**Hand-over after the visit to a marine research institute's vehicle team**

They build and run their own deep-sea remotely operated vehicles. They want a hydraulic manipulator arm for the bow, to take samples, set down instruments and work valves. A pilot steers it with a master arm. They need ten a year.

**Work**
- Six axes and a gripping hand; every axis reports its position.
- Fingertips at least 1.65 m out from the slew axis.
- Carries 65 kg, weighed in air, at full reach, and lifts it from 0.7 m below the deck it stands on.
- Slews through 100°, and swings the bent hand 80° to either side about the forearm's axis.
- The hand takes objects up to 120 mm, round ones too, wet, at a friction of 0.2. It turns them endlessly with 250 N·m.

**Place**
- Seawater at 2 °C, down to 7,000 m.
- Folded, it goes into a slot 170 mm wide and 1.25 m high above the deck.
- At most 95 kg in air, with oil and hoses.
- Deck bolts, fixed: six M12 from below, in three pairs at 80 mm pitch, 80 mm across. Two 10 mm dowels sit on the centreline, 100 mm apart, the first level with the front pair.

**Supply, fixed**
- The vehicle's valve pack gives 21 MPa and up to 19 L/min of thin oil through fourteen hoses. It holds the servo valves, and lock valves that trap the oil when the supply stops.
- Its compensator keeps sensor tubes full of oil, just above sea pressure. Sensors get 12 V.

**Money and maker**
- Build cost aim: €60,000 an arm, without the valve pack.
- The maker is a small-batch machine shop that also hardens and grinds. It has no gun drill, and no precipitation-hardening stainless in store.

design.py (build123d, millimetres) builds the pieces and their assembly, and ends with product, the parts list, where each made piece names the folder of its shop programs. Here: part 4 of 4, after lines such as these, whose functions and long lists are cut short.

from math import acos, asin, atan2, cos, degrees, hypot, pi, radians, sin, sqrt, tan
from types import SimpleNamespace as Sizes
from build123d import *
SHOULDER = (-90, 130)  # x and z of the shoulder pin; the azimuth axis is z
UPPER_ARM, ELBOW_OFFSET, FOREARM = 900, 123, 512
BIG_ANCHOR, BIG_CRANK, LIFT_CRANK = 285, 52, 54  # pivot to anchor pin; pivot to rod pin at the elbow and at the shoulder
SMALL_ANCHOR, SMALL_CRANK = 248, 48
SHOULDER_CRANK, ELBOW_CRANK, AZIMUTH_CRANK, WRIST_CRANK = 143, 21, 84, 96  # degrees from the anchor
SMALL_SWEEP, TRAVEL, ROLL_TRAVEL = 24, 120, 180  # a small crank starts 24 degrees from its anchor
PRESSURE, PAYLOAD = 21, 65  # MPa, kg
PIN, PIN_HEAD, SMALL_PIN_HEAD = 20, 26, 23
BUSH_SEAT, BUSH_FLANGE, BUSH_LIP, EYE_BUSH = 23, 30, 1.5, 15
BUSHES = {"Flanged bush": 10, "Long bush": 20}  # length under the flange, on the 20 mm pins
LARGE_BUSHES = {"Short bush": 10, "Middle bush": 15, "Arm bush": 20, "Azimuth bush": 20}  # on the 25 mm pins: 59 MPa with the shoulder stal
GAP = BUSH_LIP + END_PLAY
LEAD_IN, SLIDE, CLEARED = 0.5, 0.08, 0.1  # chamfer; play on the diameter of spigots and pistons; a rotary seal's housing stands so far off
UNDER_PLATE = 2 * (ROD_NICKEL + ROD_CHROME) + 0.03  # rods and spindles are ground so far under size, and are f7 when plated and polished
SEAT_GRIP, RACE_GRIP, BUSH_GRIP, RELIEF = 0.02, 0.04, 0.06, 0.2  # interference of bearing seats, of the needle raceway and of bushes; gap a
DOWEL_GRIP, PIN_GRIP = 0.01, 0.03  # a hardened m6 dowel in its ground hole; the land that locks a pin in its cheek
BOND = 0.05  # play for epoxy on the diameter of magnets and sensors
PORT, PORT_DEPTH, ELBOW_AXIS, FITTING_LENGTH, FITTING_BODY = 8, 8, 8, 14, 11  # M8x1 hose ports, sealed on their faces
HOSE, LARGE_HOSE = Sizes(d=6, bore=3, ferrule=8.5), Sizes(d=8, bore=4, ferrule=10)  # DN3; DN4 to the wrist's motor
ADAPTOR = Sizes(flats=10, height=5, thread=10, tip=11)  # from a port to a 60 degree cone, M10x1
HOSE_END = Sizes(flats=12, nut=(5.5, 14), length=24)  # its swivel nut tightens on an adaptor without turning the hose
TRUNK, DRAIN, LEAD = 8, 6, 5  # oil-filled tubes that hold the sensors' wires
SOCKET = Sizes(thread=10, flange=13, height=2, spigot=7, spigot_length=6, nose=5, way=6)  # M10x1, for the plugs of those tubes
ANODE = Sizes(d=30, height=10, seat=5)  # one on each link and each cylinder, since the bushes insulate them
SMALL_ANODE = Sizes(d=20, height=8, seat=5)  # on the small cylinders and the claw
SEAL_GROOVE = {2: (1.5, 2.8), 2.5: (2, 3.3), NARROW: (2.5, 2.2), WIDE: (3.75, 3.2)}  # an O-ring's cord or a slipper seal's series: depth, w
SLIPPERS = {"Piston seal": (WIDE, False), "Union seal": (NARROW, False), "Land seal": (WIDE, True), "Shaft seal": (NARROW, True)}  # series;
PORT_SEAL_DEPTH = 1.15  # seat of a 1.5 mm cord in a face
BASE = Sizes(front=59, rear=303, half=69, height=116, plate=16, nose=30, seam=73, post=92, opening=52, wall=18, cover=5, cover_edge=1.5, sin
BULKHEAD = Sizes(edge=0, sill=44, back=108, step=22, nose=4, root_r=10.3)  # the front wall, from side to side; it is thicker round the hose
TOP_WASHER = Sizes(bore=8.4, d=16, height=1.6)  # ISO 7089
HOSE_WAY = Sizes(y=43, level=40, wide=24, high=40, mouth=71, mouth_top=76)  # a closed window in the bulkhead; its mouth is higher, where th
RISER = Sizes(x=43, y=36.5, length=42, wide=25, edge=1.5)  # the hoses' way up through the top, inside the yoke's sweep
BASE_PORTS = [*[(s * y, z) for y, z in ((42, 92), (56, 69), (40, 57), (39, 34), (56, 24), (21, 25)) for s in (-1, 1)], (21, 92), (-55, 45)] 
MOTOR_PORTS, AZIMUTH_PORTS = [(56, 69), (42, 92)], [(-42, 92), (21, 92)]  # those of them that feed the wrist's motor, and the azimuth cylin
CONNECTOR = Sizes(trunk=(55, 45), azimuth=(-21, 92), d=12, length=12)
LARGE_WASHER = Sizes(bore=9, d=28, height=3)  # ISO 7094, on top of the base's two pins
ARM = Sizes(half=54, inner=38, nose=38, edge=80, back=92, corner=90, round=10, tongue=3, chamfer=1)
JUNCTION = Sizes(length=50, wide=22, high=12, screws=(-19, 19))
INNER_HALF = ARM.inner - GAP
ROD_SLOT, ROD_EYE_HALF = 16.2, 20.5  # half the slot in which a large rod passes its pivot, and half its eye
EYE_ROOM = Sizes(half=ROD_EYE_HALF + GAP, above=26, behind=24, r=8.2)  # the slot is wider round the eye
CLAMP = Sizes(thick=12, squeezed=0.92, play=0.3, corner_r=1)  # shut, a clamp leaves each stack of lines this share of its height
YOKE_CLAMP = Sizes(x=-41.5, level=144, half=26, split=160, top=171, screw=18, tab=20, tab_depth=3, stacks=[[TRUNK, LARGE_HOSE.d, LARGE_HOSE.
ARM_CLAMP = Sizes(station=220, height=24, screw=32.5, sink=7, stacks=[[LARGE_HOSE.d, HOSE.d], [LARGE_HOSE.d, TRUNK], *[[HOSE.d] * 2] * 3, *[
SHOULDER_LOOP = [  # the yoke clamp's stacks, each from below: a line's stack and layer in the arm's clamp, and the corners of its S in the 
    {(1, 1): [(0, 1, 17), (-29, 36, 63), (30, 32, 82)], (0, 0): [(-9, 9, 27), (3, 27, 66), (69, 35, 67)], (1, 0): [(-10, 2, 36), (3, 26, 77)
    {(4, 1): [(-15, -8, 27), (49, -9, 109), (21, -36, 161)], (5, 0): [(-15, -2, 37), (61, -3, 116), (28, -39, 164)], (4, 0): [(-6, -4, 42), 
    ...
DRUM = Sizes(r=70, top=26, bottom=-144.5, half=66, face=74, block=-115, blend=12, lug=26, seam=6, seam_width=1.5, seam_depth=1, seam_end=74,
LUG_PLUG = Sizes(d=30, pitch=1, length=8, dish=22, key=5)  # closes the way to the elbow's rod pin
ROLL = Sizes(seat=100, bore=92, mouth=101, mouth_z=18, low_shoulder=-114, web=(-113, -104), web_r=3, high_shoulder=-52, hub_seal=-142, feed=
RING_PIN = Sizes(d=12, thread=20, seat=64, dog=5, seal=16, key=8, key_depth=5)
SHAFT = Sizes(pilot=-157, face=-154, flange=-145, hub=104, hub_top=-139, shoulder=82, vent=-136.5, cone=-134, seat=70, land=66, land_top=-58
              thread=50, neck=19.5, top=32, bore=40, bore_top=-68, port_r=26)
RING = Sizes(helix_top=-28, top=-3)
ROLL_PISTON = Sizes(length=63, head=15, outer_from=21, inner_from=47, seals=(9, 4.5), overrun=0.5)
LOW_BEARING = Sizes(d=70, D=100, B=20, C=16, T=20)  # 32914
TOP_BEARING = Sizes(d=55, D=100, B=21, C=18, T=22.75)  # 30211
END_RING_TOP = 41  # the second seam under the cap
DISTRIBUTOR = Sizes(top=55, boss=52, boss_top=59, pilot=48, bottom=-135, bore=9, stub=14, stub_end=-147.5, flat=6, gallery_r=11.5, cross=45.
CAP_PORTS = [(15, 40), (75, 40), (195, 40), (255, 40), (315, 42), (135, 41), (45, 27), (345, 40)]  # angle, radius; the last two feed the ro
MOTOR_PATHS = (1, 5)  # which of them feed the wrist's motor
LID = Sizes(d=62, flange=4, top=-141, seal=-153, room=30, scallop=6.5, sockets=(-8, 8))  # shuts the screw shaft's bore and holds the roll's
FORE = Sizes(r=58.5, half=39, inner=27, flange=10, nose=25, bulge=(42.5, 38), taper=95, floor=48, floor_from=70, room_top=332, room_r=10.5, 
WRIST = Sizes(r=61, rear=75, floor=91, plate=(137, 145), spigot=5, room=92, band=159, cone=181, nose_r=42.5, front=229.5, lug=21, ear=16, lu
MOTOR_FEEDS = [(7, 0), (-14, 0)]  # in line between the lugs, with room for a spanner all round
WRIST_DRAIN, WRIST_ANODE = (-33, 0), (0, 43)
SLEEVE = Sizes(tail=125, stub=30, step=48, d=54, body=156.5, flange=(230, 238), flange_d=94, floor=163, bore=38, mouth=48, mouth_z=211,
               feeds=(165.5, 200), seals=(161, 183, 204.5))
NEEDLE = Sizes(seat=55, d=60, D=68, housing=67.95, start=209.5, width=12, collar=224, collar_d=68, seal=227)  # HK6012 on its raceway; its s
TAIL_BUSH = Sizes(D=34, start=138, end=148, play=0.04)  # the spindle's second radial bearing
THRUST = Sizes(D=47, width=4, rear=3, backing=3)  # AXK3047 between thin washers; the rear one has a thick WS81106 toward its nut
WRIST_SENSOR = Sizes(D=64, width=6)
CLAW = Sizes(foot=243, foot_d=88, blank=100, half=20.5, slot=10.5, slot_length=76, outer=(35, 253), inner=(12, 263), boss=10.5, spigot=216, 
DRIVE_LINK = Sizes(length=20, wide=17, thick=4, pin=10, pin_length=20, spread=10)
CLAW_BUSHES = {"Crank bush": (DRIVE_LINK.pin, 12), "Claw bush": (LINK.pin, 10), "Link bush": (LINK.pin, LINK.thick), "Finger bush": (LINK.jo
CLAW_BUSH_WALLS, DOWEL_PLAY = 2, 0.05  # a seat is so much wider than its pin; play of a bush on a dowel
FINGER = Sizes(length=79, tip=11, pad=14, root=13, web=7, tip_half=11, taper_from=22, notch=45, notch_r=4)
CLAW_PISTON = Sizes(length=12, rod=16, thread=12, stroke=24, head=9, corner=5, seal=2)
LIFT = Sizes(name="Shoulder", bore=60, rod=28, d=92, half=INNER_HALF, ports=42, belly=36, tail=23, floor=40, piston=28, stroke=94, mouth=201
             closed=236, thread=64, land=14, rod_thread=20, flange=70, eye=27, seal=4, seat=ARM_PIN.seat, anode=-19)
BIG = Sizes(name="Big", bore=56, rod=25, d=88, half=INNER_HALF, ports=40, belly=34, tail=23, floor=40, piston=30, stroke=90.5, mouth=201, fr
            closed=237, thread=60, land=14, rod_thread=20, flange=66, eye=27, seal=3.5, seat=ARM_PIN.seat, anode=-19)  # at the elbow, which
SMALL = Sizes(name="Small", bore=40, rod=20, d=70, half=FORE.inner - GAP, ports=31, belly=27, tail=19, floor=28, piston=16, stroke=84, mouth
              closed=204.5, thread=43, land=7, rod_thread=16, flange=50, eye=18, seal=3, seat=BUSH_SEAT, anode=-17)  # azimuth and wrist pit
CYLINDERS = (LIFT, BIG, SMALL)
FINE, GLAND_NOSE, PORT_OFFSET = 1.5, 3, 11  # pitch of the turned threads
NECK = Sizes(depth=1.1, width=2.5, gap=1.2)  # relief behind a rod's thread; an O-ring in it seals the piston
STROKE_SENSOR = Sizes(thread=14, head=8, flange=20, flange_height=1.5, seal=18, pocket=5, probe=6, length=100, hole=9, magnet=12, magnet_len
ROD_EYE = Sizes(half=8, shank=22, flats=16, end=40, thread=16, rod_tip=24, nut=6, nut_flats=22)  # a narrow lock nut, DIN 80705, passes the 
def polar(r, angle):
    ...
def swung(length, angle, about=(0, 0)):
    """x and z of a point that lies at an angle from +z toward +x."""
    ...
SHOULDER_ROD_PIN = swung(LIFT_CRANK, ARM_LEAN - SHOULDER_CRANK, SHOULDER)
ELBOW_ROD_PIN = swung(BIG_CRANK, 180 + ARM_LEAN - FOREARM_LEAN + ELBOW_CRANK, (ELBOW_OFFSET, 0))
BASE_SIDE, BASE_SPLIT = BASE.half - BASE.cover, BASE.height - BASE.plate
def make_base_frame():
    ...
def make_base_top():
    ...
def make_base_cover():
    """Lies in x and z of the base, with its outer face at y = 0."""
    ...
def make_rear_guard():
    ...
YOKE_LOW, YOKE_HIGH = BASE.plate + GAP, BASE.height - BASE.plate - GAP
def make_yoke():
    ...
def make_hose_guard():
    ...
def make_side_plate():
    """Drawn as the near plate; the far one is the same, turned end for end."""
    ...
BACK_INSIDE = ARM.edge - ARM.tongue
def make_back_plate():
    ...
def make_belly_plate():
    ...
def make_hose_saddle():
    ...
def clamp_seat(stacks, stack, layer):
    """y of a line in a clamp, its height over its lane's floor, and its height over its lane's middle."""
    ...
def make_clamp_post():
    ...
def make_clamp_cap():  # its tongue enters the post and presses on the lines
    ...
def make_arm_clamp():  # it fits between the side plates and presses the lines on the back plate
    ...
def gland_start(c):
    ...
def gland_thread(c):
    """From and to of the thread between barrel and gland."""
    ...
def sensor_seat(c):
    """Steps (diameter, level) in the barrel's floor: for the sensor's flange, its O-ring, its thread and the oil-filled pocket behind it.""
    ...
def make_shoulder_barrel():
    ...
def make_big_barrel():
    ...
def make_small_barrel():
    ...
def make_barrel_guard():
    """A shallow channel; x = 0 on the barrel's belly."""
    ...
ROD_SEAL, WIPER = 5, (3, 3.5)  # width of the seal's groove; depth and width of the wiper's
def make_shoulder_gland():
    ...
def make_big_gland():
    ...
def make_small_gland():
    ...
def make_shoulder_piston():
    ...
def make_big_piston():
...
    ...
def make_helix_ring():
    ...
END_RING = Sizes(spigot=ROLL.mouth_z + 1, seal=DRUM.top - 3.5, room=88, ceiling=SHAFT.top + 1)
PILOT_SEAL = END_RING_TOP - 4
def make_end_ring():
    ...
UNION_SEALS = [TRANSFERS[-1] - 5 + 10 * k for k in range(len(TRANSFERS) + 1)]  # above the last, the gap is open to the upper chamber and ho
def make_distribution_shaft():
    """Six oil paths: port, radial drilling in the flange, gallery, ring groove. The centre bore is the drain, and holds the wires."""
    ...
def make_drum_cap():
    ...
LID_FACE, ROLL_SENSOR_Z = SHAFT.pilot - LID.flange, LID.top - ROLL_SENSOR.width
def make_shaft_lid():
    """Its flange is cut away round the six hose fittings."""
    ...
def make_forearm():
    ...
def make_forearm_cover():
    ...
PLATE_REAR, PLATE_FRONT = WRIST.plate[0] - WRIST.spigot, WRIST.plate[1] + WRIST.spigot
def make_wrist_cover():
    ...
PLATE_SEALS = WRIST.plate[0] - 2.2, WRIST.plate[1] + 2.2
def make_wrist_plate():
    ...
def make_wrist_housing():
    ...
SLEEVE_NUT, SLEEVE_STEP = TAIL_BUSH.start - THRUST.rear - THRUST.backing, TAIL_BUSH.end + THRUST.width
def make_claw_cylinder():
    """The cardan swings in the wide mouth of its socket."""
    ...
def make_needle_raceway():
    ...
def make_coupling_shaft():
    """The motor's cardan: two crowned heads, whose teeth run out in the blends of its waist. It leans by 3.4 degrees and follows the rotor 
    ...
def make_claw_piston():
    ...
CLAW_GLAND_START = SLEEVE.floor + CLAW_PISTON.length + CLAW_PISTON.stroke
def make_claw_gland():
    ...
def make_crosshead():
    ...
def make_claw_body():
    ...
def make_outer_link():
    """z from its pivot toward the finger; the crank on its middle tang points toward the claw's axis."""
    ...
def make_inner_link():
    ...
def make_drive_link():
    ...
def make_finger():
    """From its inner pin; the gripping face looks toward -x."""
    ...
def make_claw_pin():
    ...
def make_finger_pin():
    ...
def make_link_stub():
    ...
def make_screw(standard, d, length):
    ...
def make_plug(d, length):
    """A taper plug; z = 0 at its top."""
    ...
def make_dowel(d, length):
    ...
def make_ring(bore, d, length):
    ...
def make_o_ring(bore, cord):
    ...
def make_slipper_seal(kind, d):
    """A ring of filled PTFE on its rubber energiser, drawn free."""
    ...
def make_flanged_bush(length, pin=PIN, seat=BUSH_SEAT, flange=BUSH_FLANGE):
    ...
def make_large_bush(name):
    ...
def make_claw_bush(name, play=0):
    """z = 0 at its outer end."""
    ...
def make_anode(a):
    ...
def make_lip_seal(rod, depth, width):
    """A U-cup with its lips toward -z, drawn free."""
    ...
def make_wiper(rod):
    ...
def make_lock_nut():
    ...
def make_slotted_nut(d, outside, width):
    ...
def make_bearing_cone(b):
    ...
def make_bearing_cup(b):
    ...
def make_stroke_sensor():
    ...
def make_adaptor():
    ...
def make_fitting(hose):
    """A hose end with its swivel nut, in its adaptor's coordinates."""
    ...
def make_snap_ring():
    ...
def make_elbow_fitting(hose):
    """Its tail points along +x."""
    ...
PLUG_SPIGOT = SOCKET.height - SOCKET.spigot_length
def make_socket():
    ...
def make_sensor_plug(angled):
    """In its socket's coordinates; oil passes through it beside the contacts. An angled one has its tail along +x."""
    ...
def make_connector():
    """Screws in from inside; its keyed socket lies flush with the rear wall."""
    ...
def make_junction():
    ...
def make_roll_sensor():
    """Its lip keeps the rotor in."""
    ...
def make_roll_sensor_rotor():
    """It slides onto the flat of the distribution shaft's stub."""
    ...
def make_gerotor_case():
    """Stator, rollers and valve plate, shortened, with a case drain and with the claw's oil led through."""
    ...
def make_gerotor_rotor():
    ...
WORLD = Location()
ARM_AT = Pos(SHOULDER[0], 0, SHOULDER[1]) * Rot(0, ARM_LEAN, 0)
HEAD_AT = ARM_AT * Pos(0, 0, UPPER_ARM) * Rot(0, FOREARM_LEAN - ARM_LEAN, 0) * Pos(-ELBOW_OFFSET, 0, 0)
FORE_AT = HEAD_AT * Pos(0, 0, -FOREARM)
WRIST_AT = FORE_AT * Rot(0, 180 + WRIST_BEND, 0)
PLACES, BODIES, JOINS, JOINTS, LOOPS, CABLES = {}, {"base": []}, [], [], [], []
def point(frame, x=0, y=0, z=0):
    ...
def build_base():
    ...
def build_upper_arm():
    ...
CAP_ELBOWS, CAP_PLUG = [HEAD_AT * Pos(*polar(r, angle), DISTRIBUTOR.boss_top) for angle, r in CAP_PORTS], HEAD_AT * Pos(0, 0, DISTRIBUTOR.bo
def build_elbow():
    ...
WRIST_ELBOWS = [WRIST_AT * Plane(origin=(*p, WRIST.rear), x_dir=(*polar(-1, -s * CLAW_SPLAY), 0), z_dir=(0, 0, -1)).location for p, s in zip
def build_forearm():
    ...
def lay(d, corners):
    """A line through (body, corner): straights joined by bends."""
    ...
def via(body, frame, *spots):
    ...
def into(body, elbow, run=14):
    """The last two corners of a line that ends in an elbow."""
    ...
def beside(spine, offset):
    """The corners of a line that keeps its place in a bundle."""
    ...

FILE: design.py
def lay_lines(azimuth, shoulder, elbow, pitch):
    arm, head, small, large = "upper arm", "elbow head", HOSE.d, LARGE_HOSE.d
    wall, plug = (BASE.rear - BASE.wall - length for length in (HOSE_END.length, CONNECTOR.length))
    base, up, fore, hand = (lambda *spots, body=body, frame=frame: via(body, frame, *spots) for body, frame in (("base", WORLD), (arm, ARM_AT), ("forearm", FORE_AT), ("wrist", WRIST_AT)))
    # One bundle of three rows runs along the base's far side, through the bulkhead, up through the top and under the hose guard to the yoke's clamp.
    # The top holds it clear of the yoke at every angle of slew.
    level, pitch_of_row, under, over = HOSE_WAY.level, small + 0.3, 24, 93  # the last two: z at which hoses cross the cylinder
    spine = base((BULKHEAD.back, HOSE_WAY.y, level), (RISER.x, HOSE_WAY.y + 0.5, level), (RISER.x, RISER.y - 1.5, 138)) + via("yoke", WORLD, (6, 0, 146), (YOKE_CLAMP.x, 0, YOKE_CLAMP.level))
    inner, middle, outer = -7.1, -0.9, 6.3
    bundled = lambda row, seat: beside(spine, Vector(0, row, seat * (large + 0.4 if row == outer else pitch_of_row)))[:-1]

    def from_port(port, row, seat, join, *spots, start=wall):
        """Leaves the rear wall, passes the spots, and at x = join takes its seat in the bundle."""
        line = bundled(row, seat)
        return base((start, *port), *spots, (join, line[0][1].Y, line[0][1].Z)) + line

    def along(port, row, seat, turn, join, *spots, start=wall):
        """Stays on the far side, and runs straight as far as x = turn."""
        return from_port(port, row, seat, join, (turn, *port), *spots, start=start)

    def below(port, seat, y):
        """Runs forward at y, crosses under the cylinder and rises into the inner row."""
        turn = 200 + 12 * seat
        lead_in = [(wall - 12, *port), (turn + 22, y, under)] if port[1] > under + 1 else []
        return from_port(port, inner, seat, turn - 48, *lead_in, (turn, y, under if lead_in else port[1]), (turn - 18, HOSE_WAY.y + inner, under))

    def above(port, seat, y):
        """Climbs at y, crosses over the cylinder and drops into the middle row."""
        turn = 170 - 10 * seat
        return from_port(port, middle, seat, turn, (wall - 12, *port), (turn + 40, y, over), (turn, y, over), (turn, HOSE_WAY.y + middle, over))

    near, far = ([p for p in BASE_PORTS if s * p[0] > 0 and p not in MOTOR_PORTS + AZIMUTH_PORTS] for s in (-1, 1))
    middle_row = [along(far[2], middle, -2, 240, 200), along(far[1], middle, -1, 250, 225), along(far[0], middle, 0, 255, 172, (238, 47, 57), (200, 47, 57)),
                  above(near[1], 1, -49), above(near[0], 2, -56)]
    inner_row = [below(near[3], -2, -56), below(near[5], -1, -48), below(near[2], 0, -39), below(near[4], 1, -21), along(far[3], inner, 2, 240, 172, (212, HOSE_WAY.y + inner, under))]
    motor = [along(MOTOR_PORTS[0], outer, 0, 235, 150, (190, 56, level)), along(MOTOR_PORTS[1], outer, 1, 252, 135, (222, 56, 82), (175, 56, level + 8.4))]
    trunk = along(CONNECTOR.trunk, outer, -1, 240, 165, (200, 56, level - 8.4), start=plug)
    # Through the yoke's clamp, the free loop and the arm's clamp; the shoulder moves no line beyond them
    looped, face, lead = {}, CLAMP.thick / 2, 10
    clamped = (-face - lead, -face, face, face + lead)  # a line passes a clamp square to its faces
    for stack, (row, loops) in enumerate(zip(([trunk, *motor], middle_row, inner_row), SHOULDER_LOOP)):
        for layer, (line, (seat, corners)) in enumerate(zip(row, loops.items())):
            (y, _, z), (lane, rise, _) = clamp_seat(YOKE_CLAMP.stacks, stack, layer), clamp_seat(ARM_CLAMP.stacks, *seat)
            on_yoke = via("yoke", WORLD, *[(YOKE_CLAMP.x - run, y, YOKE_CLAMP.level + z) for run in clamped]) + via("yoke", ARM_AT, corners[0])
            looped[seat] = line + on_yoke + up(*corners[1:], *[(BACK_INSIDE - rise, lane, ARM_CLAMP.station + run) for run in clamped])
    back, front, deep, bow = 72.8, 64.6, -17, 50  # x of the two layers in the saddles and of the bows' tips; the pitch of the bows' legs
    over_elbow = lambda lane, y: up((back, lane, 815), (26, 0.85 * y, UPPER_ARM + 30)) + via(head, HEAD_AT, (103, 0.85 * y, 33), (71, 0.95 * y, 67))

    def slack(x, y, lane, inside=0):
        """Two bows between the saddles store what a hose has to spare when its loops are set."""
        z = [UPPER_ARM / 2 + bow * k for k in (-1.5, -0.5, 0.5, 1.5)]
        return [(x, y, z[0] - inside), (deep, lane, z[0] - inside), (deep, lane, z[1]), (back, lane, z[1]), (back, lane, z[2]), (deep, lane, z[2]), (deep, lane, z[3] + inside), (x, y, z[3] + inside)]

    def over_barrel(port, end, start=wall):
        """Crosses over the azimuth cylinder and comes down on its far side: the barrel's swing bends this loop, and doesn't push along it."""
        body, knee = into(azimuth.body, end, port[1] - end.position.Z - FITTING_LENGTH)[0]
        return base((start, *port), (knee.X, *port)) + [(body, knee)] + into(body, end)[1:]

    # Two hoses to the azimuth cylinder
    cap_end, rod_end = AZIMUTH_PORTS
    lay(small, over_barrel(cap_end, azimuth.elbows[0]))
    lay(small, base((wall, *rod_end), (wall - 6, *rod_end), (236, 24, 96.8), (198, 28, 96.8)) + into(azimuth.body, azimuth.elbows[1], 40))
    # Eight to the drum's cap, two each to the shoulder and elbow cylinders
    edge = 3 * small + large + 1.2
    for stack, path in enumerate((1, 5, 6, 0, 7, 2, 4, 3)):
        d, end, y = large if path in MOTOR_PATHS else small, CAP_ELBOWS[path], polar(*CAP_PORTS[path][::-1])[1]
        lane, edge = edge - d / 2, edge - d - 0.3
        aside = via(head, HEAD_AT, (50, -20, 67), (10, -20, 67)) if path == 2 else []  # round the elbow that stands before it
        lay(d, looped[stack, 0] + up((back, lane, 260), *slack(back, lane, lane + (10.6 if lane > -2 else -10.3)), (back, lane, 700)) + over_elbow(lane, -20 if aside else y) + aside + into(head, end, 10 if aside else 4))
    for line, end, x, top in zip((looped[4, 1], looped[0, 1]), sorted(shoulder.elbows[:2], key=lambda e: -e.position.Y), (50, 42), (346, 338)):
        y = end.position.Y  # a hairpin beyond the clamp follows the barrel's swing
        lay(small, line + up((50, -2.45 * y, 280), (x, -2.45 * y, top), (x, y, top)) + into(shoulder.body, end, 40))
    for line, end, lane in zip((looped[3, 1], looped[2, 1]), sorted(elbow.elbows[:2], key=lambda e: e.position.Y), (-7.2, -1)):
        lay(small, line + up((front, lane, 260), *slack(front, lane, lane, 7), (front, lane, 582)) + into(elbow.body, end, 16))
    # Six from the screw shaft: wrist pitch, claw and wrist roll. Those that pass the wrist pin lie on the outside of the bend; before the cylinder's gland
    # each has a deep bow, which straightens as the wrist bends. Four lie side by side on the pin, and the drain over them.
    top = FOREARM + SHAFT.pilot - HOSE_END.length
    drop = lambda k, z: fore((*SHAFT_PORTS[k], top), (*SHAFT_PORTS[k], z))
    wrist_bow = lambda x, y, tip: fore((x, y, 89), (tip, y, 89))
    lay(small, drop(3, 319) + into(pitch.body, pitch.elbows[0], 36))
    lay(small, drop(0, 323) + fore((43, PORT_OFFSET, 300), (43, PORT_OFFSET, 240)) + into(pitch.body, pitch.elbows[1]))
    for k, end in zip((2, 4), WRIST_ELBOWS):
        s = 1 if k < 3 else -1
        lay(small, drop(k, 318) + fore((33, 23.5 * s, 264), (36, 23.5 * s, 160)) + wrist_bow(44, 23.5 * s, -24) + fore((16, 11.9 * s, 30)) + hand((-27, 11.2 * s, -4)) + into("wrist", end, 20))
    for k, (x, y), s, knee in zip(MOTOR_PATHS, MOTOR_FEEDS, (1, -1), (-34, -30)):
        lay(large, drop(k, 320) + fore((43.5, 22.5 * s, 283), (43.5, 22.5 * s, 175), (43.5, 7.2 * s, 160)) + wrist_bow(43.5, 7.2 * s, -24)
            + hand((knee, 3.9 * s, -2), (x, y, 39), (x, y, WRIST.rear - HOSE_END.length)))
    # The oil-filled tubes: one to the azimuth cylinder, and a trunk to the junction that feeds the other five sensors
    lay(LEAD, over_barrel(CONNECTOR.azimuth, azimuth.elbows[2], plug))
    x, low, high, lane = -ARM.nose + JUNCTION.high / 2, (UPPER_ARM - JUNCTION.length) / 2, (UPPER_ARM + JUNCTION.length) / 2, 6.2
    lay(TRUNK, looped[1, 1] + up((front, lane, 260), (front + 2.5, lane, 440), (17.5, lane, 440), (17.5, lane, 335), (x, lane, 335), (x, lane, low)))
    lay(LEAD, up((x, -lane, low), (x, -lane, 345), (48, 0, 318)) + into(shoulder.body, shoulder.elbows[2]))
    lay(LEAD, up((x, -lane, high), (x, -lane, 548), (47, 0, 586)) + into(elbow.body, elbow.elbows[2]))
    lay(DRAIN, up((x, lane, high), (x, lane, 520), (front, lane, 520), (front, lane, 600), (front, 0, 815)) + over_elbow(0, 0)[1:] + into(head, CAP_PLUG))
    lid = lambda y: fore((0, y, FOREARM + LID_FACE - FITTING_LENGTH), (0, y, 318))
    lay(LEAD, lid(LID.sockets[1]) + fore((38, 0, 288)) + into(pitch.body, pitch.elbows[2]))
    lay(DRAIN, lid(LID.sockets[0]) + fore((44.7, -15.3, 288), (44.7, -15.3, 205), (44.7, 0, 190)) + wrist_bow(44.7, 0, -19) + hand((-37, 0, -6), (*WRIST_DRAIN, 45), (*WRIST_DRAIN, WRIST.rear - FITTING_LENGTH)))


# ================================================================ The product
ALUMINIUM, STAINLESS, BRONZE, ACETAL, STEEL = "aluminium 6061-T6", "stainless steel 316", "phosphor bronze", "acetal (POM)", "alloy steel 42CrMo4"
# The sea touches no bare 420: rods and spindles are chromed over a closed layer of nickel, running faces too, the rest is nickelled, and zinc anodes guard what gets scratched.
HARD_STAINLESS, DUPLEX, BEARING_STEEL = "stainless steel 420", "stainless steel 2205", "bearing steel 100Cr6"
FINISHES = {ALUMINIUM: "#3c3f4b anodised", STAINLESS: "stainless steel", BRONZE: "bronze", ACETAL: "#2a2c33 plastic", STEEL: "steel",
            HARD_STAINLESS: "nickel", DUPLEX: "stainless steel", BEARING_STEEL: "steel"}
COATED = {**dict.fromkeys(["Base frame", "End ring", "Distribution shaft", "Small barrel"], "#3c3f4b PTFE"), **{f"{c.name} gland": "nickel" for c in CYLINDERS},
          **dict.fromkeys([*(f"{c.name} rod" for c in CYLINDERS), "Claw crosshead", "Screw shaft", "Claw cylinder"], "chrome")}
MADE = {
    DUPLEX: ["Base frame"],  # its bulkhead may see 276 MPa with the shoulder stalled
    ALUMINIUM: ["Base top", "Base cover", "Rear guard", "Yoke", "Side plate", "Back plate", "Belly plate", "Barrel guard", "Elbow head", "Drum cap", "Forearm", "Forearm cover",
                "Wrist cover", "Wrist housing", "Lug plug", "Arm clamp"],
    STAINLESS: ["Shoulder barrel", "Big barrel", "Small barrel", *PIN_WASHERS.values(), "Helix ring", "Ring pin", "End ring", "Distribution shaft", "Shaft lid", "Wrist plate", "Finger"],
    HARD_STAINLESS: ["Hose guard", "Shoulder rod", "Big rod", "Small rod", "Rod eye", *PINS, "Screw shaft", "Claw cylinder", "Claw body", "Claw crosshead", "Outer link", "Inner link", "Drive link",
                     "Link stub", "Claw pin", "Finger pin"],
    BRONZE: ["Shoulder gland", "Big gland", "Small gland", "Shoulder piston", "Big piston", "Small piston", "Helical piston", "Claw piston", "Claw gland"],
    ACETAL: ["Hose saddle", *SPACERS, "Clamp post", "Clamp cap"],
    STEEL: ["Coupling shaft"],
    BEARING_STEEL: ["Needle raceway"],
}


def thread(male, d, pitch, z0, z1):
    return {"male": male, "d": d, "pitch": pitch, "from": [0, 0, z0], "to": [0, 0, z1]}


TURNED_THREADS = {  # all are set with thread lock
    **{f"{c.name} {part}": threads for c in CYLINDERS for part, threads in {
        "barrel": [thread(False, c.thread, FINE, *gland_thread(c)), thread(False, STROKE_SENSOR.thread, 1, sensor_seat(c)[2][1], sensor_seat(c)[1][1])],
        "gland": [thread(True, c.thread, FINE, gland_thread(c)[0], c.mouth - 2.2)],
        "piston": [thread(False, c.rod_thread, FINE, 0, c.piston - NECK.width)],
        "rod": [thread(True, c.rod_thread, FINE, 0, c.piston - NECK.width)] + [thread(True, ROD_EYE.thread, FINE, SMALL_ROD_SHOULDER + 2.5, SMALL_ROD_TIP)] * (c is SMALL)}.items()},
    "Rod eye": [thread(False, ROD_EYE.thread, FINE, -ROD_EYE.end, -ROD_EYE.rod_tip + 2)],
    "Screw shaft": [thread(True, SHAFT.thread, FINE, SHAFT.neck, SHAFT.top)],
    "Claw cylinder": [thread(True, SLEEVE.stub, FINE, SLEEVE.tail, SLEEVE_NUT + 0.5)],
    "Claw piston": [thread(False, CLAW_PISTON.thread, 1, 0, CLAW_PISTON.length - NECK.width)],
    "Claw crosshead": [thread(True, CLAW_PISTON.thread, 1, 0, CLAW_PISTON.length - NECK.width)],
    "Ring pin": [thread(True, RING_PIN.thread, 1, *RING_PIN_THREAD)],
    "Lug plug": [thread(True, LUG_PLUG.d, LUG_PLUG.pitch, 0, LUG_PLUG.length)],
}


def close_fits():
    """Every face on which a seal, a bush or a bearing runs or seats, and the faces that set the pivots' end play. Bands hold on the sizes as drawn."""
    fine = lambda d, z, size, ra=0.4: {"at": [d / 2, 0, z], "size": size, "ra": ra}
    bore, shaft = lambda d, z, ra=0.4: fine(d, z, "H7", ra), lambda d, z, ra=0.8: fine(d - SLIDE, z, "js7", ra)
    plated = lambda d, z: fine(d - UNDER_PLATE, z, "js6", 0.2)
    cheeks = lambda x, z, *halves: [{"at": [x, s * y, z], "place": 0.03} for y in halves for s in (-1, 1)]
    levels = lambda x, y, *heights: [{"at": [x, y, z], "place": 0.03} for z in heights]
    rim, stack = WRIST.r - 2, WRIST.room / 2 - 3  # radii on the wrist's rims, which stand open, and on the faces that clamp its motor
    features = {
        **{f"{c.name} {part}": faces for c in CYLINDERS for part, faces in {
            "barrel": [bore(c.bore, c.floor + c.stroke / 2), *cheeks(0, 20, c.half)], "piston": [shaft(c.bore, c.piston - 2)],
            "gland": [bore(c.rod, gland_start(c) + GLAND_NOSE, 0.8), shaft(c.bore, gland_start(c) + GLAND_NOSE + 1)], "rod": [plated(c.rod, c.piston + c.stroke / 2)] + cheeks(16, c.closed - c.floor, ROD_EYE_HALF) * (c is not SMALL)}.items()},
        "Base frame": levels(20, 0, BASE.plate) + levels(BASE.front + 4, HOSE_WAY.y, BASE_SPLIT),
        "Base top": levels(20, 0, BASE_SPLIT),
        "Yoke": cheeks(*swung(20, 0, SHOULDER), INNER_HALF) + cheeks(*swung(20, 180, SHOULDER_ROD_PIN), EYE_ROOM.half) + levels(20, 0, YOKE_LOW, YOKE_HIGH),
        "Back plate": cheeks(ARM.edge - 1, UPPER_ARM / 2, ARM.inner - 0.05),
        "Forearm": cheeks(0, 20, FORE.inner),
        "Wrist cover": [fine(WRIST.room, PLATE_SEALS[0], "H8", 1.6), *levels(stack, 0, WRIST.floor), *levels(rim, 0, WRIST.plate[0]), *cheeks(0, 18, SMALL.half, WRIST.slot)],
        "Side plate": [{"at": [0, -ARM.inner, 60], "place": 0.03}, {"at": [-ARM.nose + 6, -ARM.half, 60], "place": 0.03}],
        "Elbow head": [*[fine(ROLL.seat, z, [-0.035, 0], 0.8) for z in (SHAFT.cone + 12, RING.top + 8)],  # M7 for the cups, each trapped between its cone and a shoulder or the helix ring
                       bore(ROLL.bore, PISTON_Z), fine(ROLL.mouth, END_RING.seal, "H9", 1.6), *cheeks(ELBOW_OFFSET + 20, 0, INNER_HALF, ARM.half + GAP),
                       *cheeks(*swung(20, 180, ELBOW_ROD_PIN), EYE_ROOM.half)],
        "Screw shaft": [*[fine(d, z, "js5") for d, z in ((SHAFT.seat, SHAFT.cone + 10), (SHAFT.upper_seat, RING.top + 10))],
                        plated(SHAFT.land, PISTON_Z), plated(SHAFT.hub, ROLL.hub_seal), bore(SHAFT.bore, UNION_SEALS[3], 0.2)],
        "Helical piston": [shaft(ROLL.bore, PISTON_Z + ROLL_PISTON.head - 2), bore(SHAFT.land, PISTON_Z + ROLL_PISTON.head, 0.8)],
        "Helix ring": [shaft(ROLL.seat, RING.top - 4)],
        "End ring": [shaft(ROLL.mouth, DRUM.top - 1), bore(DISTRIBUTOR.pilot, PILOT_SEAL, 0.8)],
        "Distribution shaft": [shaft(SHAFT.bore, UNION_SEALS[-1] + 10), shaft(DISTRIBUTOR.pilot, END_RING_TOP - 1)],
        "Shaft lid": [shaft(SHAFT.bore, LID.top - 3)],
        "Wrist housing": [fine(NEEDLE.housing, NEEDLE.start + 6, [-0.006, 0.013], 0.8),  # 68 R6
                          fine(SLEEVE.d + 2 * CLEARED, SLEEVE.seals[1] + 6, "H8", 1.6), fine(WRIST.room, WRIST.plate[1] + 3, "H8", 1.6), *levels(stack, 0, PLATE_FRONT), *levels(rim, 0, WRIST.plate[1])],
        "Wrist plate": [bore(TAIL_BUSH.D, TAIL_BUSH.start + 4, 0.8), *[shaft(WRIST.room, z) for z in (PLATE_REAR + 1, PLATE_FRONT - 1)], *levels(stack, 0, PLATE_REAR, PLATE_FRONT),
                        *levels(rim, 0, WRIST.plate[0] + WRIST.rim_gap, WRIST.plate[1] - WRIST.rim_gap)],
        "Claw cylinder": [plated(SLEEVE.d, SLEEVE.seals[1]), plated(NEEDLE.collar_d, NEEDLE.seal), fine(SLEEVE.stub - TAIL_BUSH.play, TAIL_BUSH.start + 4, "js6"), bore(SLEEVE.bore, SLEEVE.floor + 15)],
        "Claw piston": [shaft(SLEEVE.bore, CLAW_PISTON.length - 1.5)],
        "Claw gland": [shaft(SLEEVE.bore, CLAW_GLAND_START + GLAND_NOSE + 2), bore(CLAW_PISTON.rod, CLAW_GLAND_START + 2, 0.8)],
        "Claw crosshead": [plated(CLAW_PISTON.rod, CLAW_PISTON.length + 15)],
    }
    return {name: {"general": "ISO 2768-mK", "features": faces} for name, faces in features.items()}


SCREWS = {"Cap screw": "ISO4762", "Button screw": "ISO7380", "Countersunk screw": "ISO10642", "Cover screw": "ISO10642"}


def screw_size(name):
    kind, size = name.split(" M")
    return SCREWS[kind], *map(int, size.split(",")[0].split("x"))


def unit(name, grams, finish="stainless steel", material=STAINLESS, threads=None):
    return {"bought": name, "grams": grams, "finish": finish, "material": material, **({"threads": threads} if threads else {})}


def copies(name, piece):
    return [place * piece for place in PLACES[name]]


if __name__ == "__main__":
    base_steps, azimuth = build_base()
    arm_steps, shoulder = build_upper_arm()
    elbow_steps, elbow = build_elbow()
    forearm_steps, pitch = build_forearm()
    lay_lines(azimuth, shoulder, elbow, pitch)

    assembly = Compound(children=[
        *copies("Base frame", make_base_frame()),  # Base frame
        *copies("Small barrel", make_small_barrel()),  # Small barrel
        *copies("Small gland", make_small_gland()),  # Small gland
        *copies("Small piston", make_small_piston()),  # Small piston
        *copies("Small rod", make_small_rod()),  # Small rod
        *copies("Rod eye", make_rod_eye()),  # Rod eye
        *copies("Yoke", make_yoke()),  # Yoke
        *copies("Azimuth spacer", make_azimuth_spacer()),  # Azimuth spacer
        *copies("Azimuth rod pin", make_azimuth_rod_pin()),  # Azimuth rod pin
        *copies("Small pin washer", make_small_pin_washer()),  # Small pin washer
        *copies("Anchor spacer", make_anchor_spacer()),  # Anchor spacer
        *copies("Base top", make_base_top()),  # Base top
        *copies("Azimuth pin", make_azimuth_pin()),  # Azimuth pin
        *copies("Base pin", make_base_pin()),  # Base pin
        *copies("Pin washer", make_pin_washer()),  # Pin washer
        *copies("Arm pin washer", make_arm_pin_washer()),  # Arm pin washer
        *copies("Elbow pin washer", make_elbow_pin_washer()),  # Elbow pin washer
        *copies("Base cover", make_base_cover()),  # Base cover
        *copies("Rear guard", make_rear_guard()),  # Rear guard
        *copies("Clamp post", make_clamp_post()),  # Clamp post
        *copies("Clamp cap", make_clamp_cap()),  # Clamp cap
        *copies("Hose guard", make_hose_guard()),  # Hose guard
        *copies("Shoulder barrel", make_shoulder_barrel()),  # Shoulder barrel
        *copies("Shoulder gland", make_shoulder_gland()),  # Shoulder gland
        *copies("Shoulder piston", make_shoulder_piston()),  # Shoulder piston
        *copies("Shoulder rod", make_shoulder_rod()),  # Shoulder rod
        *copies("Barrel guard", make_barrel_guard()),  # Barrel guard
        *copies("Big barrel", make_big_barrel()),  # Big barrel
        *copies("Big gland", make_big_gland()),  # Big gland
        *copies("Big piston", make_big_piston()),  # Big piston
        *copies("Big rod", make_big_rod()),  # Big rod
        *copies("Rod pin", make_rod_pin()),  # Rod pin

        *copies("Back plate", make_back_plate()),  # Back plate
        *copies("Hose saddle", make_hose_saddle()),  # Hose saddle
        *copies("Arm clamp", make_arm_clamp()),  # Arm clamp
        *copies("Side plate", make_side_plate()),  # Side plate
        *copies("Belly plate", make_belly_plate()),  # Belly plate
        *copies("Arm pin", make_arm_pin()),  # Arm pin
        *copies("Elbow head", make_elbow_head()),  # Elbow head
        *copies("Screw shaft", make_screw_shaft()),  # Screw shaft
        *copies("Shaft lid", make_shaft_lid()),  # Shaft lid
        *copies("Helical piston", make_helical_piston()),  # Helical piston
        *copies("Helix ring", make_helix_ring()),  # Helix ring
        *copies("Ring pin", make_ring_pin()),  # Ring pin
        *copies("End ring", make_end_ring()),  # End ring
        *copies("Distribution shaft", make_distribution_shaft()),  # Distribution shaft
        *copies("Drum cap", make_drum_cap()),  # Drum cap
        *copies("Lug plug", make_lug_plug()),  # Lug plug
        *copies("Elbow pin", make_elbow_pin()),  # Elbow pin
        *copies("Forearm", make_forearm()),  # Forearm
        *copies("Wrist housing", make_wrist_housing()),  # Wrist housing
        *copies("Claw cylinder", make_claw_cylinder()),  # Claw cylinder
        *copies("Needle raceway", make_needle_raceway()),  # Needle raceway
        *copies("Wrist plate", make_wrist_plate()),  # Wrist plate
        *copies("Coupling shaft", make_coupling_shaft()),  # Coupling shaft
        *copies("Wrist cover", make_wrist_cover()),  # Wrist cover
        *copies("Claw crosshead", make_crosshead()),  # Claw crosshead
        *copies("Outer link", make_outer_link()),  # Outer link
        *copies("Drive link", make_drive_link()),  # Drive link
        *copies("Claw pin", make_claw_pin()),  # Claw pin
        *copies("Finger", make_finger()),  # Finger
        *copies("Finger pin", make_finger_pin()),  # Finger pin
        *copies("Link stub", make_link_stub()),  # Link stub
        *copies("Inner link", make_inner_link()),  # Inner link
        *copies("Claw body", make_claw_body()),  # Claw body
        *copies("Claw gland", make_claw_gland()),  # Claw gland
        *copies("Claw piston", make_claw_piston()),  # Claw piston
        *copies("Forearm pin", make_forearm_pin()),  # Forearm pin
        *copies("Wrist spacer", make_wrist_spacer()),  # Wrist spacer
        *copies("Wrist rod pin", make_wrist_rod_pin()),  # Wrist rod pin
        *copies("Forearm cover", make_forearm_cover()),  # Forearm cover
        *copies("Port adaptor", make_adaptor()),  # Port adaptor
        *copies("Hose fitting", make_fitting(HOSE)),  # Hose fitting
        *copies("Large hose fitting", make_fitting(LARGE_HOSE)),  # Large hose fitting
        *copies("Connector", make_connector()),  # Connector
        *copies("Dowel 20x35", make_dowel(20, 35)),  # Dowel 20x35
        *copies("Dowel 10x24", make_dowel(10, 24)),  # Dowel 10x24
        *copies("Flanged bush", make_flanged_bush(BUSHES["Flanged bush"])),  # Flanged bush
        *copies("Long bush", make_flanged_bush(BUSHES["Long bush"])),  # Long bush
        *copies("Short bush", make_large_bush("Short bush")),  # Short bush
        *copies("Middle bush", make_large_bush("Middle bush")),  # Middle bush
        *copies("Arm bush", make_large_bush("Arm bush")),  # Arm bush
        *copies("Azimuth bush", make_large_bush("Azimuth bush")),  # Azimuth bush
        *copies("Crank bush", make_claw_bush("Crank bush", DOWEL_PLAY)),  # Crank bush
        *copies("Claw bush", make_claw_bush("Claw bush")),  # Claw bush
        *copies("Link bush", make_claw_bush("Link bush")),  # Link bush
        *copies("Finger bush", make_claw_bush("Finger bush")),  # Finger bush
        *copies("Tail bush", make_ring(SLEEVE.stub, TAIL_BUSH.D + BUSH_GRIP, TAIL_BUSH.end - TAIL_BUSH.start - 2 * RELIEF)),  # Tail bush
        *copies("Anode", make_anode(ANODE)),  # Anode
        *copies("Small anode", make_anode(SMALL_ANODE)),  # Small anode
        *copies("Stroke sensor", make_stroke_sensor()),  # Stroke sensor
        *copies("Small rod seal", make_lip_seal(SMALL.rod, SMALL.seal, ROD_SEAL)),  # Small rod seal
        *copies("Small wiper", make_wiper(SMALL.rod)),  # Small wiper
        *copies("Sensor magnet", make_ring(8, STROKE_SENSOR.magnet - BOND, STROKE_SENSOR.magnet_length)),  # Sensor magnet
        *copies("Rod lock nut", make_lock_nut()),  # Rod lock nut
        *copies("Eye bush", make_ring(PIN, BUSH_SEAT + BUSH_GRIP, EYE_BUSH)),  # Eye bush
        *copies("Elbow fitting", make_elbow_fitting(HOSE)),  # Elbow fitting
        *copies("Large elbow fitting", make_elbow_fitting(LARGE_HOSE)),  # Large elbow fitting
        *copies("Sensor socket", make_socket()),  # Sensor socket
        *copies("Angle plug", make_sensor_plug(angled=True)),  # Angle plug
        *copies("Straight plug", make_sensor_plug(angled=False)),  # Straight plug
        *copies("Shoulder rod seal", make_lip_seal(LIFT.rod, LIFT.seal, ROD_SEAL)),  # Shoulder rod seal
        *copies("Shoulder wiper", make_wiper(LIFT.rod)),  # Shoulder wiper
        *copies("Big rod seal", make_lip_seal(BIG.rod, BIG.seal, ROD_SEAL)),  # Big rod seal
        *copies("Big wiper", make_wiper(BIG.rod)),  # Big wiper
        *copies("Claw rod seal", make_lip_seal(CLAW_PISTON.rod, CLAW_PISTON.seal, ROD_SEAL)),  # Claw rod seal
        *copies("Claw wiper", make_wiper(CLAW_PISTON.rod)),  # Claw wiper
        *copies("Cable junction", make_junction()),  # Cable junction
        *copies("Plug M6", make_plug(6, 4.5)),  # Plug M6
        *copies("Lower bearing cone", make_bearing_cone(LOW_BEARING)),  # Lower bearing cone
        *copies("Lower bearing cup", make_bearing_cup(LOW_BEARING)),  # Lower bearing cup
        *copies("Dowel 6x16", make_dowel(6, 16)),  # Dowel 6x16
        *copies("Dowel 8x18", make_dowel(8, 18)),  # Dowel 8x18
        *copies("Dowel 6x28", make_dowel(6, 28)),  # Dowel 6x28
        *copies("Upper bearing cone", make_bearing_cone(TOP_BEARING)),  # Upper bearing cone
        *copies("Upper bearing cup", make_bearing_cup(TOP_BEARING)),  # Upper bearing cup
        *copies("Bearing nut KM10", make_slotted_nut(SHAFT.thread, 70, 11)),  # Bearing nut KM10
        *copies("Plug M8x1", make_plug(8, 5)),  # Plug M8x1
        *copies("Roll sensor", make_roll_sensor()),  # Roll sensor
        *copies("Roll sensor rotor", make_roll_sensor_rotor()),  # Roll sensor rotor
        *copies("Needle bearing", make_ring(NEEDLE.d + 0.04, NEEDLE.D, NEEDLE.width)),  # Needle bearing
        *copies("Snap ring", make_snap_ring()),  # Snap ring
        *copies("Plug M4", make_plug(4, 3.5)),  # Plug M4
        *copies("Dowel 6x12", make_dowel(6, 12)),  # Dowel 6x12
        *copies("Wrist sensor", make_ring(52.1, WRIST_SENSOR.D - BOND, WRIST_SENSOR.width)),  # Wrist sensor
        *copies("Wrist sensor rotor", make_ring(SLEEVE.step + BOND, 52, WRIST_SENSOR.width)),  # Wrist sensor rotor
        *copies("Thrust bearing", make_ring(SLEEVE.stub + 0.05, THRUST.D, THRUST.width)),  # Thrust bearing
        *copies("Rear thrust bearing", make_ring(SLEEVE.stub + 0.05, THRUST.D, THRUST.rear)),  # Rear thrust bearing
        *copies("Backing washer", make_ring(SLEEVE.stub, THRUST.D, THRUST.backing)),  # Backing washer
        *copies("Bearing nut KM6", make_slotted_nut(SLEEVE.stub, 45, 7)),  # Bearing nut KM6
        *copies("Gerotor case", make_gerotor_case()),  # Gerotor case
        *copies("Gerotor rotor", make_gerotor_rotor()),  # Gerotor rotor
        *copies("Hardened dowel", make_dowel(DRIVE_LINK.pin + DOWEL_GRIP, DRIVE_LINK.pin_length)),  # Hardened dowel
        *copies("Washer M6", make_ring(6.4, 12, 1.6)),  # Washer M6
        *copies("Washer M8", make_ring(TOP_WASHER.bore, TOP_WASHER.d, TOP_WASHER.height)),  # Washer M8
        *copies("Large washer M8", make_ring(LARGE_WASHER.bore, LARGE_WASHER.d, LARGE_WASHER.height)),  # Large washer M8
        *copies("Cap screw M8x16, thread lock", make_screw("ISO4762", 8, 16)),  # Cap screw M8x16, thread lock
        *copies("Cap screw M4x10", make_screw("ISO4762", 4, 10)),  # Cap screw M4x10
        *copies("Cover screw M4x8", make_screw("ISO10642", 4, 8)),  # Cover screw M4x8
        *copies("Countersunk screw M6x16, thread lock", make_screw("ISO10642", 6, 16)),  # Countersunk screw M6x16, thread lock
        *copies("Cap screw M8x35, A4-80 stainless", make_screw("ISO4762", 8, 35)),  # Cap screw M8x35, A4-80 stainless
        *copies("Cover screw M5x14", make_screw("ISO10642", 5, 14)),  # Cover screw M5x14
        *copies("Countersunk screw M6x20", make_screw("ISO10642", 6, 20)),  # Countersunk screw M6x20
        *copies("Button screw M5x10, thread lock", make_screw("ISO7380", 5, 10)),  # Button screw M5x10, thread lock
        *copies("Cap screw M4x30", make_screw("ISO4762", 4, 30)),  # Cap screw M4x30
        *copies("Cap screw M5x16", make_screw("ISO4762", 5, 16)),  # Cap screw M5x16
        *copies("Cap screw M6x80, thread lock", make_screw("ISO4762", 6, 80)),  # Cap screw M6x80, thread lock
        *copies("Cap screw M4x16", make_screw("ISO4762", 4, 16)),  # Cap screw M4x16
        *copies("Button screw M5x12", make_screw("ISO7380", 5, 12)),  # Button screw M5x12
        *copies("Cover screw M4x25", make_screw("ISO10642", 4, 25)),  # Cover screw M4x25
        *copies("Cap screw M6x18, A4-80 stainless", make_screw("ISO4762", 6, 18)),  # Cap screw M6x18, A4-80 stainless
        *copies("Cap screw M6x80, A4-80 stainless", make_screw("ISO4762", 6, 80)),  # Cap screw M6x80, A4-80 stainless
        *copies("Button screw M6x12, thread lock", make_screw("ISO7380", 6, 12)),  # Button screw M6x12, thread lock
        *copies("Countersunk screw M6x12", make_screw("ISO10642", 6, 12)),  # Countersunk screw M6x12
        *copies("Cap screw M4x10, thread lock", make_screw("ISO4762", 4, 10)),  # Cap screw M4x10, thread lock
        *copies("O-ring 36x2.5", make_o_ring(36, 2.5)),  # O-ring 36x2.5
        *copies("O-ring 52x2.5", make_o_ring(52, 2.5)),  # O-ring 52x2.5
        *copies("O-ring 56x2.5", make_o_ring(56, 2.5)),  # O-ring 56x2.5
        *copies("O-ring 34x2.5", make_o_ring(34, 2.5)),  # O-ring 34x2.5
        *copies("O-ring 13.5x1.5", make_o_ring(13.5, 1.5)),  # O-ring 13.5x1.5
        *copies("O-ring 17.5x1.5", make_o_ring(17.5, 1.5)),  # O-ring 17.5x1.5
        *copies("O-ring 9.5x1.5", make_o_ring(9.5, 1.5)),  # O-ring 9.5x1.5
        *copies("O-ring 14x1.5", make_o_ring(14, 1.5)),  # O-ring 14x1.5
        *copies("O-ring 12x1.5", make_o_ring(12, 1.5)),  # O-ring 12x1.5
        *copies("O-ring 5x1.5", make_o_ring(5, 1.5)),  # O-ring 5x1.5
        *copies("O-ring 98x2", make_o_ring(98, 2)),  # O-ring 98x2
        *copies("O-ring 45x2", make_o_ring(45, 2)),  # O-ring 45x2
        *copies("O-ring 37x2", make_o_ring(37, 2)),  # O-ring 37x2
        *copies("O-ring 89x2", make_o_ring(89, 2)),  # O-ring 89x2
        *copies("Piston seal 60", make_slipper_seal("Piston seal", 60)),  # Piston seal 60
        *copies("Piston seal 56", make_slipper_seal("Piston seal", 56)),  # Piston seal 56
        *copies("Piston seal 40", make_slipper_seal("Piston seal", 40)),  # Piston seal 40
        *copies("Piston seal 38", make_slipper_seal("Piston seal", 38)),  # Piston seal 38
        *copies("Piston seal 92", make_slipper_seal("Piston seal", 92)),  # Piston seal 92
        *copies("Land seal 66", make_slipper_seal("Land seal", 66)),  # Land seal 66
        *copies("Union seal 40", make_slipper_seal("Union seal", 40)),  # Union seal 40
        *copies("Shaft seal 104", make_slipper_seal("Shaft seal", 104)),  # Shaft seal 104
        *copies("Shaft seal 68", make_slipper_seal("Shaft seal", 68)),  # Shaft seal 68
        *copies("Shaft seal 54", make_slipper_seal("Shaft seal", 54)),  # Shaft seal 54
    ])

    port_thread, plug_thread = [thread(True, PORT, 1, 0, -PORT_DEPTH)], (SOCKET.spigot, 0.75, SOCKET.height, PLUG_SPIGOT)
    nut_thread = [thread(False, ADAPTOR.thread, 1, HOSE_END.nut[0], ADAPTOR.tip)]
    rubber = dict(finish="black rubber", material="rubber NBR")
    seals = {name: (kind, int(name.split()[-1])) for name in PLACES for kind in SLIPPERS if name.startswith(kind)}
    roll_sensor, motor = "hollow-shaft potentiometer 36x14x7, 5 kohm, open build, runs in oil at any pressure", "gerotor hydraulic motor set with case drain, 100 cm3, 21 MPa, 290 N m"
    bought = {
        **{name: {"bought": "{} M{}x{}".format(*screw_size(name)), "finish": "blackened steel" if name.startswith("Cover") else "stainless steel", "material": STAINLESS}
           for name in PLACES if name.split(" M")[0] in SCREWS},
        **{name: {"bought": "ORING " + name.split()[-1], "material": "rubber NBR"} for name in PLACES if name.startswith("O-ring")},  # 90 Shore A
        **{name: unit("PTFE slipper seal with NBR energiser, {} {}, groove {}x{}, 30 MPa".format("shaft" if SLIPPERS[kind][1] else "bore", d, *SEAL_GROOVE[SLIPPERS[kind][0]]), round(d / 20, 1), **rubber)
           for name, (kind, d) in seals.items()},
        **{name: {"bought": "ISO2338 " + name.split()[-1], "material": STAINLESS} for name in PLACES if name.startswith("Dowel")},
        "Washer M6": {"bought": "ISO7089 M6", "finish": "stainless steel", "material": STAINLESS},
        "Washer M8": {"bought": "ISO7089 M8", "finish": "stainless steel", "material": STAINLESS},
        "Large washer M8": unit("ISO 7094 washer 9x28x3", 13),
        "Rod lock nut": unit("DIN 80705 thin lock nut M16x1.5, 22 across flats", 10, threads=[thread(False, ROD_EYE.thread, FINE, 0, ROD_EYE.nut)]),
        **{name: unit(f"flanged plain bearing 20x23x{length + BUSH_LIP}, PTFE-lined bronze", length + 3, "bronze", BRONZE) for name, length in BUSHES.items()},
        **{name: unit(f"flanged plain bearing 25x28x{length + BUSH_LIP}, PTFE-lined bronze", length + 7, "bronze", BRONZE) for name, length in LARGE_BUSHES.items()},
        **{name: unit(f"plain bearing {bore}x{bore + CLAW_BUSH_WALLS}x{length}, self-lubricating bronze for sea water, 120 MPa oscillating", round(bore * length / 35, 1), "bronze", BRONZE)
           for name, (bore, length) in CLAW_BUSHES.items()},
        "Eye bush": unit("plain bearing 20x23x15, PTFE-lined bronze", 13, "bronze", BRONZE),
        "Tail bush": unit("plain bearing 30x34x9.6, PTFE-lined bronze", 17, "bronze", BRONZE),
        "Anode": unit("zinc disc anode 30x10", 42, "zinc", "zinc"),
        "Small anode": unit("zinc disc anode 20x8", 13, "zinc", "zinc"),
        **{f"{c.name} rod seal": unit(f"U-cup rod seal {c.rod}x{c.rod + 2 * c.seal:g}x{ROD_SEAL}, 25 MPa", round(c.rod / 16, 1), **rubber) for c in CYLINDERS},
        **{f"{c.name} wiper": unit(f"wiper seal {c.rod}x{c.rod + 2 * WIPER[0]}x{WIPER[1]}", c.rod / 25, **rubber) for c in CYLINDERS},
        "Claw rod seal": unit("U-cup rod seal 16x20x5, 25 MPa", 1, **rubber),
        "Claw wiper": unit("wiper seal 16x22x3.5", 0.6, **rubber),
        "Hardened dowel": unit("ISO 8734 dowel 10x20, hardened stainless C1", 12, material=HARD_STAINLESS),
        "Stroke sensor": unit("in-cylinder linear position sensor (potentiometer output), 100 mm, 12 V, oil-filled and pressure-balanced, 35 MPa across its head", 30,
                              threads=[thread(True, STROKE_SENSOR.thread, 1, -STROKE_SENSOR.flange_height - PORT_SEAL_DEPTH, -STROKE_SENSOR.head)]),
        "Sensor magnet": unit("ring magnet 12x8x4, encapsulated", 2),
        "Roll sensor": unit(roll_sensor, 18, "black plastic", "PBT-GF30"),
        "Roll sensor rotor": unit(roll_sensor, 2, "black plastic", "PBT-GF30"),
        "Wrist sensor": unit("endless ring potentiometer 64x48x6, 5 kohm, runs in oil", 12, "black plastic", "PBT-GF30"),
        "Wrist sensor rotor": unit("endless ring potentiometer 64x48x6, 5 kohm, runs in oil", 4, "black plastic", "PBT-GF30"),
        "Gerotor case": unit(motor, 1650, "steel", STEEL),
        "Gerotor rotor": unit(motor, 290, "steel", STEEL),
        "Lower bearing cone": unit("tapered roller bearing 32914, 70x100x20", 340, "steel", BEARING_STEEL),
        "Lower bearing cup": unit("tapered roller bearing 32914, 70x100x20", 150, "steel", BEARING_STEEL),
        "Upper bearing cone": unit("tapered roller bearing 30211, 55x100x22.75", 520, "steel", BEARING_STEEL),
        "Upper bearing cup": unit("tapered roller bearing 30211, 55x100x22.75", 190, "steel", BEARING_STEEL),
        "Needle bearing": unit("needle roller bearing HK6012, 60x68x12", 49, "steel", BEARING_STEEL),
        "Thrust bearing": unit("needle thrust bearing AXK3047 with two AS3047 washers, 30x47x4", 26, "steel", BEARING_STEEL),
        "Rear thrust bearing": unit("needle thrust bearing AXK3047 with one AS3047 washer, 30x47x3", 18, "steel", BEARING_STEEL),
        "Backing washer": unit("shaft washer WS81106, 30x47x3, hardened and ground", 23, "steel", BEARING_STEEL),
        "Snap ring": {**unit("snap ring SB68, circlip for a 68 bore", 5, "steel", "spring steel"), "flexible": True},
        "Bearing nut KM10": unit("bearing lock nut KM10, M50x1.5, set with thread lock", 140, "steel", "steel C45", [thread(False, SHAFT.thread, FINE, 0, 11)]),
        "Bearing nut KM6": unit("bearing lock nut KM6, M30x1.5, set with thread lock", 43, "steel", "steel C45", [thread(False, SLEEVE.stub, FINE, 0, 7)]),
        "Plug M8x1": unit("DIN 906 sealing plug M8x1", 1.5, threads=[thread(True, 8, 1, 0, -5)]),
        "Plug M6": unit("sealing plug M6", 0.8, threads=[thread(True, 6, 1, 0, -4.5)]),
        "Plug M4": unit("sealing plug M4", 0.3, threads=[thread(True, 4, 0.7, 0, -3.5)]),
        "Port adaptor": unit("straight adaptor M8x1 with captive face seal to M10x1 cone, 40 MPa", 7, threads=port_thread + [thread(True, ADAPTOR.thread, 1, ADAPTOR.height, ADAPTOR.tip)]),
        "Hose fitting": unit("straight hose end with swivel nut M10x1, DN3, 40 MPa", 9, threads=nut_thread),
        "Large hose fitting": unit("straight hose end with swivel nut M10x1, DN4, 32 MPa", 10, threads=nut_thread),
        "Elbow fitting": unit("swivel elbow hose fitting M8x1 with captive face seal, DN3, 40 MPa", 13, threads=port_thread),
        "Large elbow fitting": unit("swivel elbow hose fitting M8x1 with captive face seal, DN4, 32 MPa", 13, threads=port_thread),
        "Sensor socket": unit("keyed oil-through socket M10x1 with captive face seal, pressure-balanced, 7000 m", 4, threads=[thread(True, SOCKET.thread, 1, 0, -PORT_DEPTH), thread(False, *plug_thread)]),
        "Angle plug": unit("keyed oil-through angle plug with screw coupling, for oil-filled tube, 7000 m", 12, threads=[thread(True, *plug_thread)]),
        "Straight plug": unit("keyed oil-through plug with screw coupling, for oil-filled tube, 7000 m", 9, threads=[thread(True, *plug_thread)]),
        "Connector": unit("oil-through bulkhead connector, 8 contacts, keyed, M12x1, pressure-balanced, 7000 m", 25, threads=[thread(True, CONNECTOR.d, 1, 0, -BASE.wall)]),
        "Cable junction": unit("oil-filled subsea cable junction, 1 to 3", 20, "black plastic", "TPU"),
    }
    made = {name: {"folder": name.lower().replace(" ", "_"), "material": material, "finish": COATED.get(name, FINISHES[material]), **({"threads": TURNED_THREADS[name]} if name in TURNED_THREADS else {})}
            for material, names in MADE.items() for name in names}

    def torque(c, anchor, crank, angle=None, pulling=False):
        """N m from a cylinder whose crank stands at an angle from its anchor; without one, where the lever is longest."""
        x, z = swung(crank, angle) if angle else (0, 0)
        lever = anchor * x / hypot(x, anchor - z) if angle else crank
        return round(0.95 * PRESSURE * pi / 4 * (c.bore ** 2 - pulling * c.rod ** 2) * lever / 1000, -1)

    lift, big, small = (LIFT, BIG_ANCHOR, LIFT_CRANK), (BIG, BIG_ANCHOR, BIG_CRANK), (SMALL, SMALL_ANCHOR, SMALL_CRANK)
    small_least = torque(*small, SMALL_SWEEP + TRAVEL, pulling=True)

    claw_pull = round(PRESSURE * pi / 4 * (SLEEVE.bore ** 2 - CLAW_PISTON.rod ** 2) * 0.9, -2)
    flows = [{"of": "oil", "bar": 10 * PRESSURE, "in": list(point(elbow_at, FITTING_LENGTH - 2, 0, ELBOW_AXIS)), "out": list(point(HEAD_AT, *p, SHAFT.pilot - HOSE_END.length + 2)),
              "bore": (LARGE_HOSE if k in MOTOR_PATHS else HOSE).bore} for k, (elbow_at, p) in enumerate(zip(CAP_ELBOWS, SHAFT_PORTS))]
    finger_at = PLACES["Finger"][0]
    product = {
        "name": "Deep-sea seven-function hydraulic manipulator arm",
        "yearly": 10,
        "part_of": "remotely operated underwater vehicle",
        "stands": False,
        "mounted": ["Base frame-1"],
        "pieces": {**made, **bought},
        "bodies": BODIES,
        "joins": JOINS,
        "joints": JOINTS,
        "loops": LOOPS,
        "couples": [{"follows": "roll piston", "drive": "forearm roll", "ratio": 0.5, "between": ["Helical piston-1", "Screw shaft-1"]}],
        # out of stow down to 22 below level, and 1,440 N m at its lowest, where the payload and the arm, in air, ask 1,340. The elbow folds by pulling, and is rated where it is weakest: folded, where they ask 690.
        "drives": [
            {"joint": "azimuth", "by": azimuth.by, "rated": small_least, "peak": torque(*small), "speed": 30},
            {"joint": "shoulder", "by": shoulder.by, "rated": 1750, "peak": torque(*lift), "speed": 20},
            {"joint": "elbow", "by": elbow.by, "rated": torque(*big, ELBOW_CRANK, pulling=True), "peak": torque(*big), "speed": 20},
            {"joint": "forearm roll", "by": ["Elbow head-1", "Helical piston-1"], "rated": 340, "peak": 470, "speed": 18},
            {"joint": "wrist pitch", "by": pitch.by, "rated": small_least, "peak": torque(*small), "speed": 30},
            {"joint": "wrist roll", "by": ["Gerotor case-1", "Gerotor rotor-1"], "rated": 290, "peak": 290, "speed": 192},
            {"joint": "claw", "by": ["Claw cylinder-1", "Claw piston-1"], "rated": claw_pull, "peak": claw_pull, "speed": 15},
        ],
        "tools": [{"on": "Finger-1", "at": list(point(finger_at, -CLAW.inner[0], 0, FINGER.length - 20)), "payload_kg": PAYLOAD}],
        # Oil: 21 MPa, up to 19 L/min, from the servo and lock valves of the separate valve pack, through 14 ports in the base's rear wall; thin oil (VG10) at depth.
        #   Azimuth 2 hoses; shoulder 2; elbow 2; forearm roll 2 to the drum's cap; wrist pitch, wrist roll and claw 6 to the cap,
        #   through the distribution shaft, and on by 6 hoses in the forearm. The lock valves hold the pose; a stop shuts the supply valve.
        #   DN4 to the wrist's motor, DN3 to the rest: at full speed and 2 C they lose 1.7 MPa at the motor and 2.1 at the shoulder, and three times that at full depth.
        # Drain and compensation: the two connectors' tubes are full of oil from the valve pack's compensator, 0.05 MPa above the sea. They fill the pocket behind each stroke sensor,
        #   the distribution shaft's bore, the roll sensor's and lower bearing's rooms and the wrist's case, and take their leakage back. No room in the arm holds air.
        # 12 V, 0.1 A, from the valve pack through the connectors and those tubes: the six position sensors, each to an input of its acquisition card.
        #   The azimuth sensor has a tube of its own; a trunk to the junction in the upper arm feeds the other five. Each tube ends in a keyed plug.
        "cables": CABLES,
        "tolerances": {**close_fits(), "together": [["Side plate", "Back plate"], ["Side plate", "Belly plate"]]},
        "order": base_steps + arm_steps + elbow_steps + forearm_steps,
        "show": [
            {"move": {"shoulder": 35, "elbow": 85, "wrist pitch": 25, "claw": 3}, "seconds": 1.5},
            {"move": {"azimuth": -35, "shoulder": 62, "elbow": 100, "wrist pitch": -20, "forearm roll": 45, "wrist roll": 90}, "seconds": 1.5},
            {"move": {"claw": -16}, "seconds": 0.7},
            {"move": {"azimuth": 35, "shoulder": 25, "elbow": 75, "wrist pitch": 45, "forearm roll": -50, "wrist roll": 270}, "seconds": 1.8},
            {"move": {"claw": 3}, "seconds": 0.6},
        ],
        "spec": {"grams": 90300, "depth_m": 7000, "volts": 12, "flows": flows,
                 "loads": [{"in": f"{name}-1", "bar": 10 * PRESSURE} for name in ("Shoulder barrel", "Big barrel", "Small barrel", "Elbow head", "Claw cylinder")]},
    }
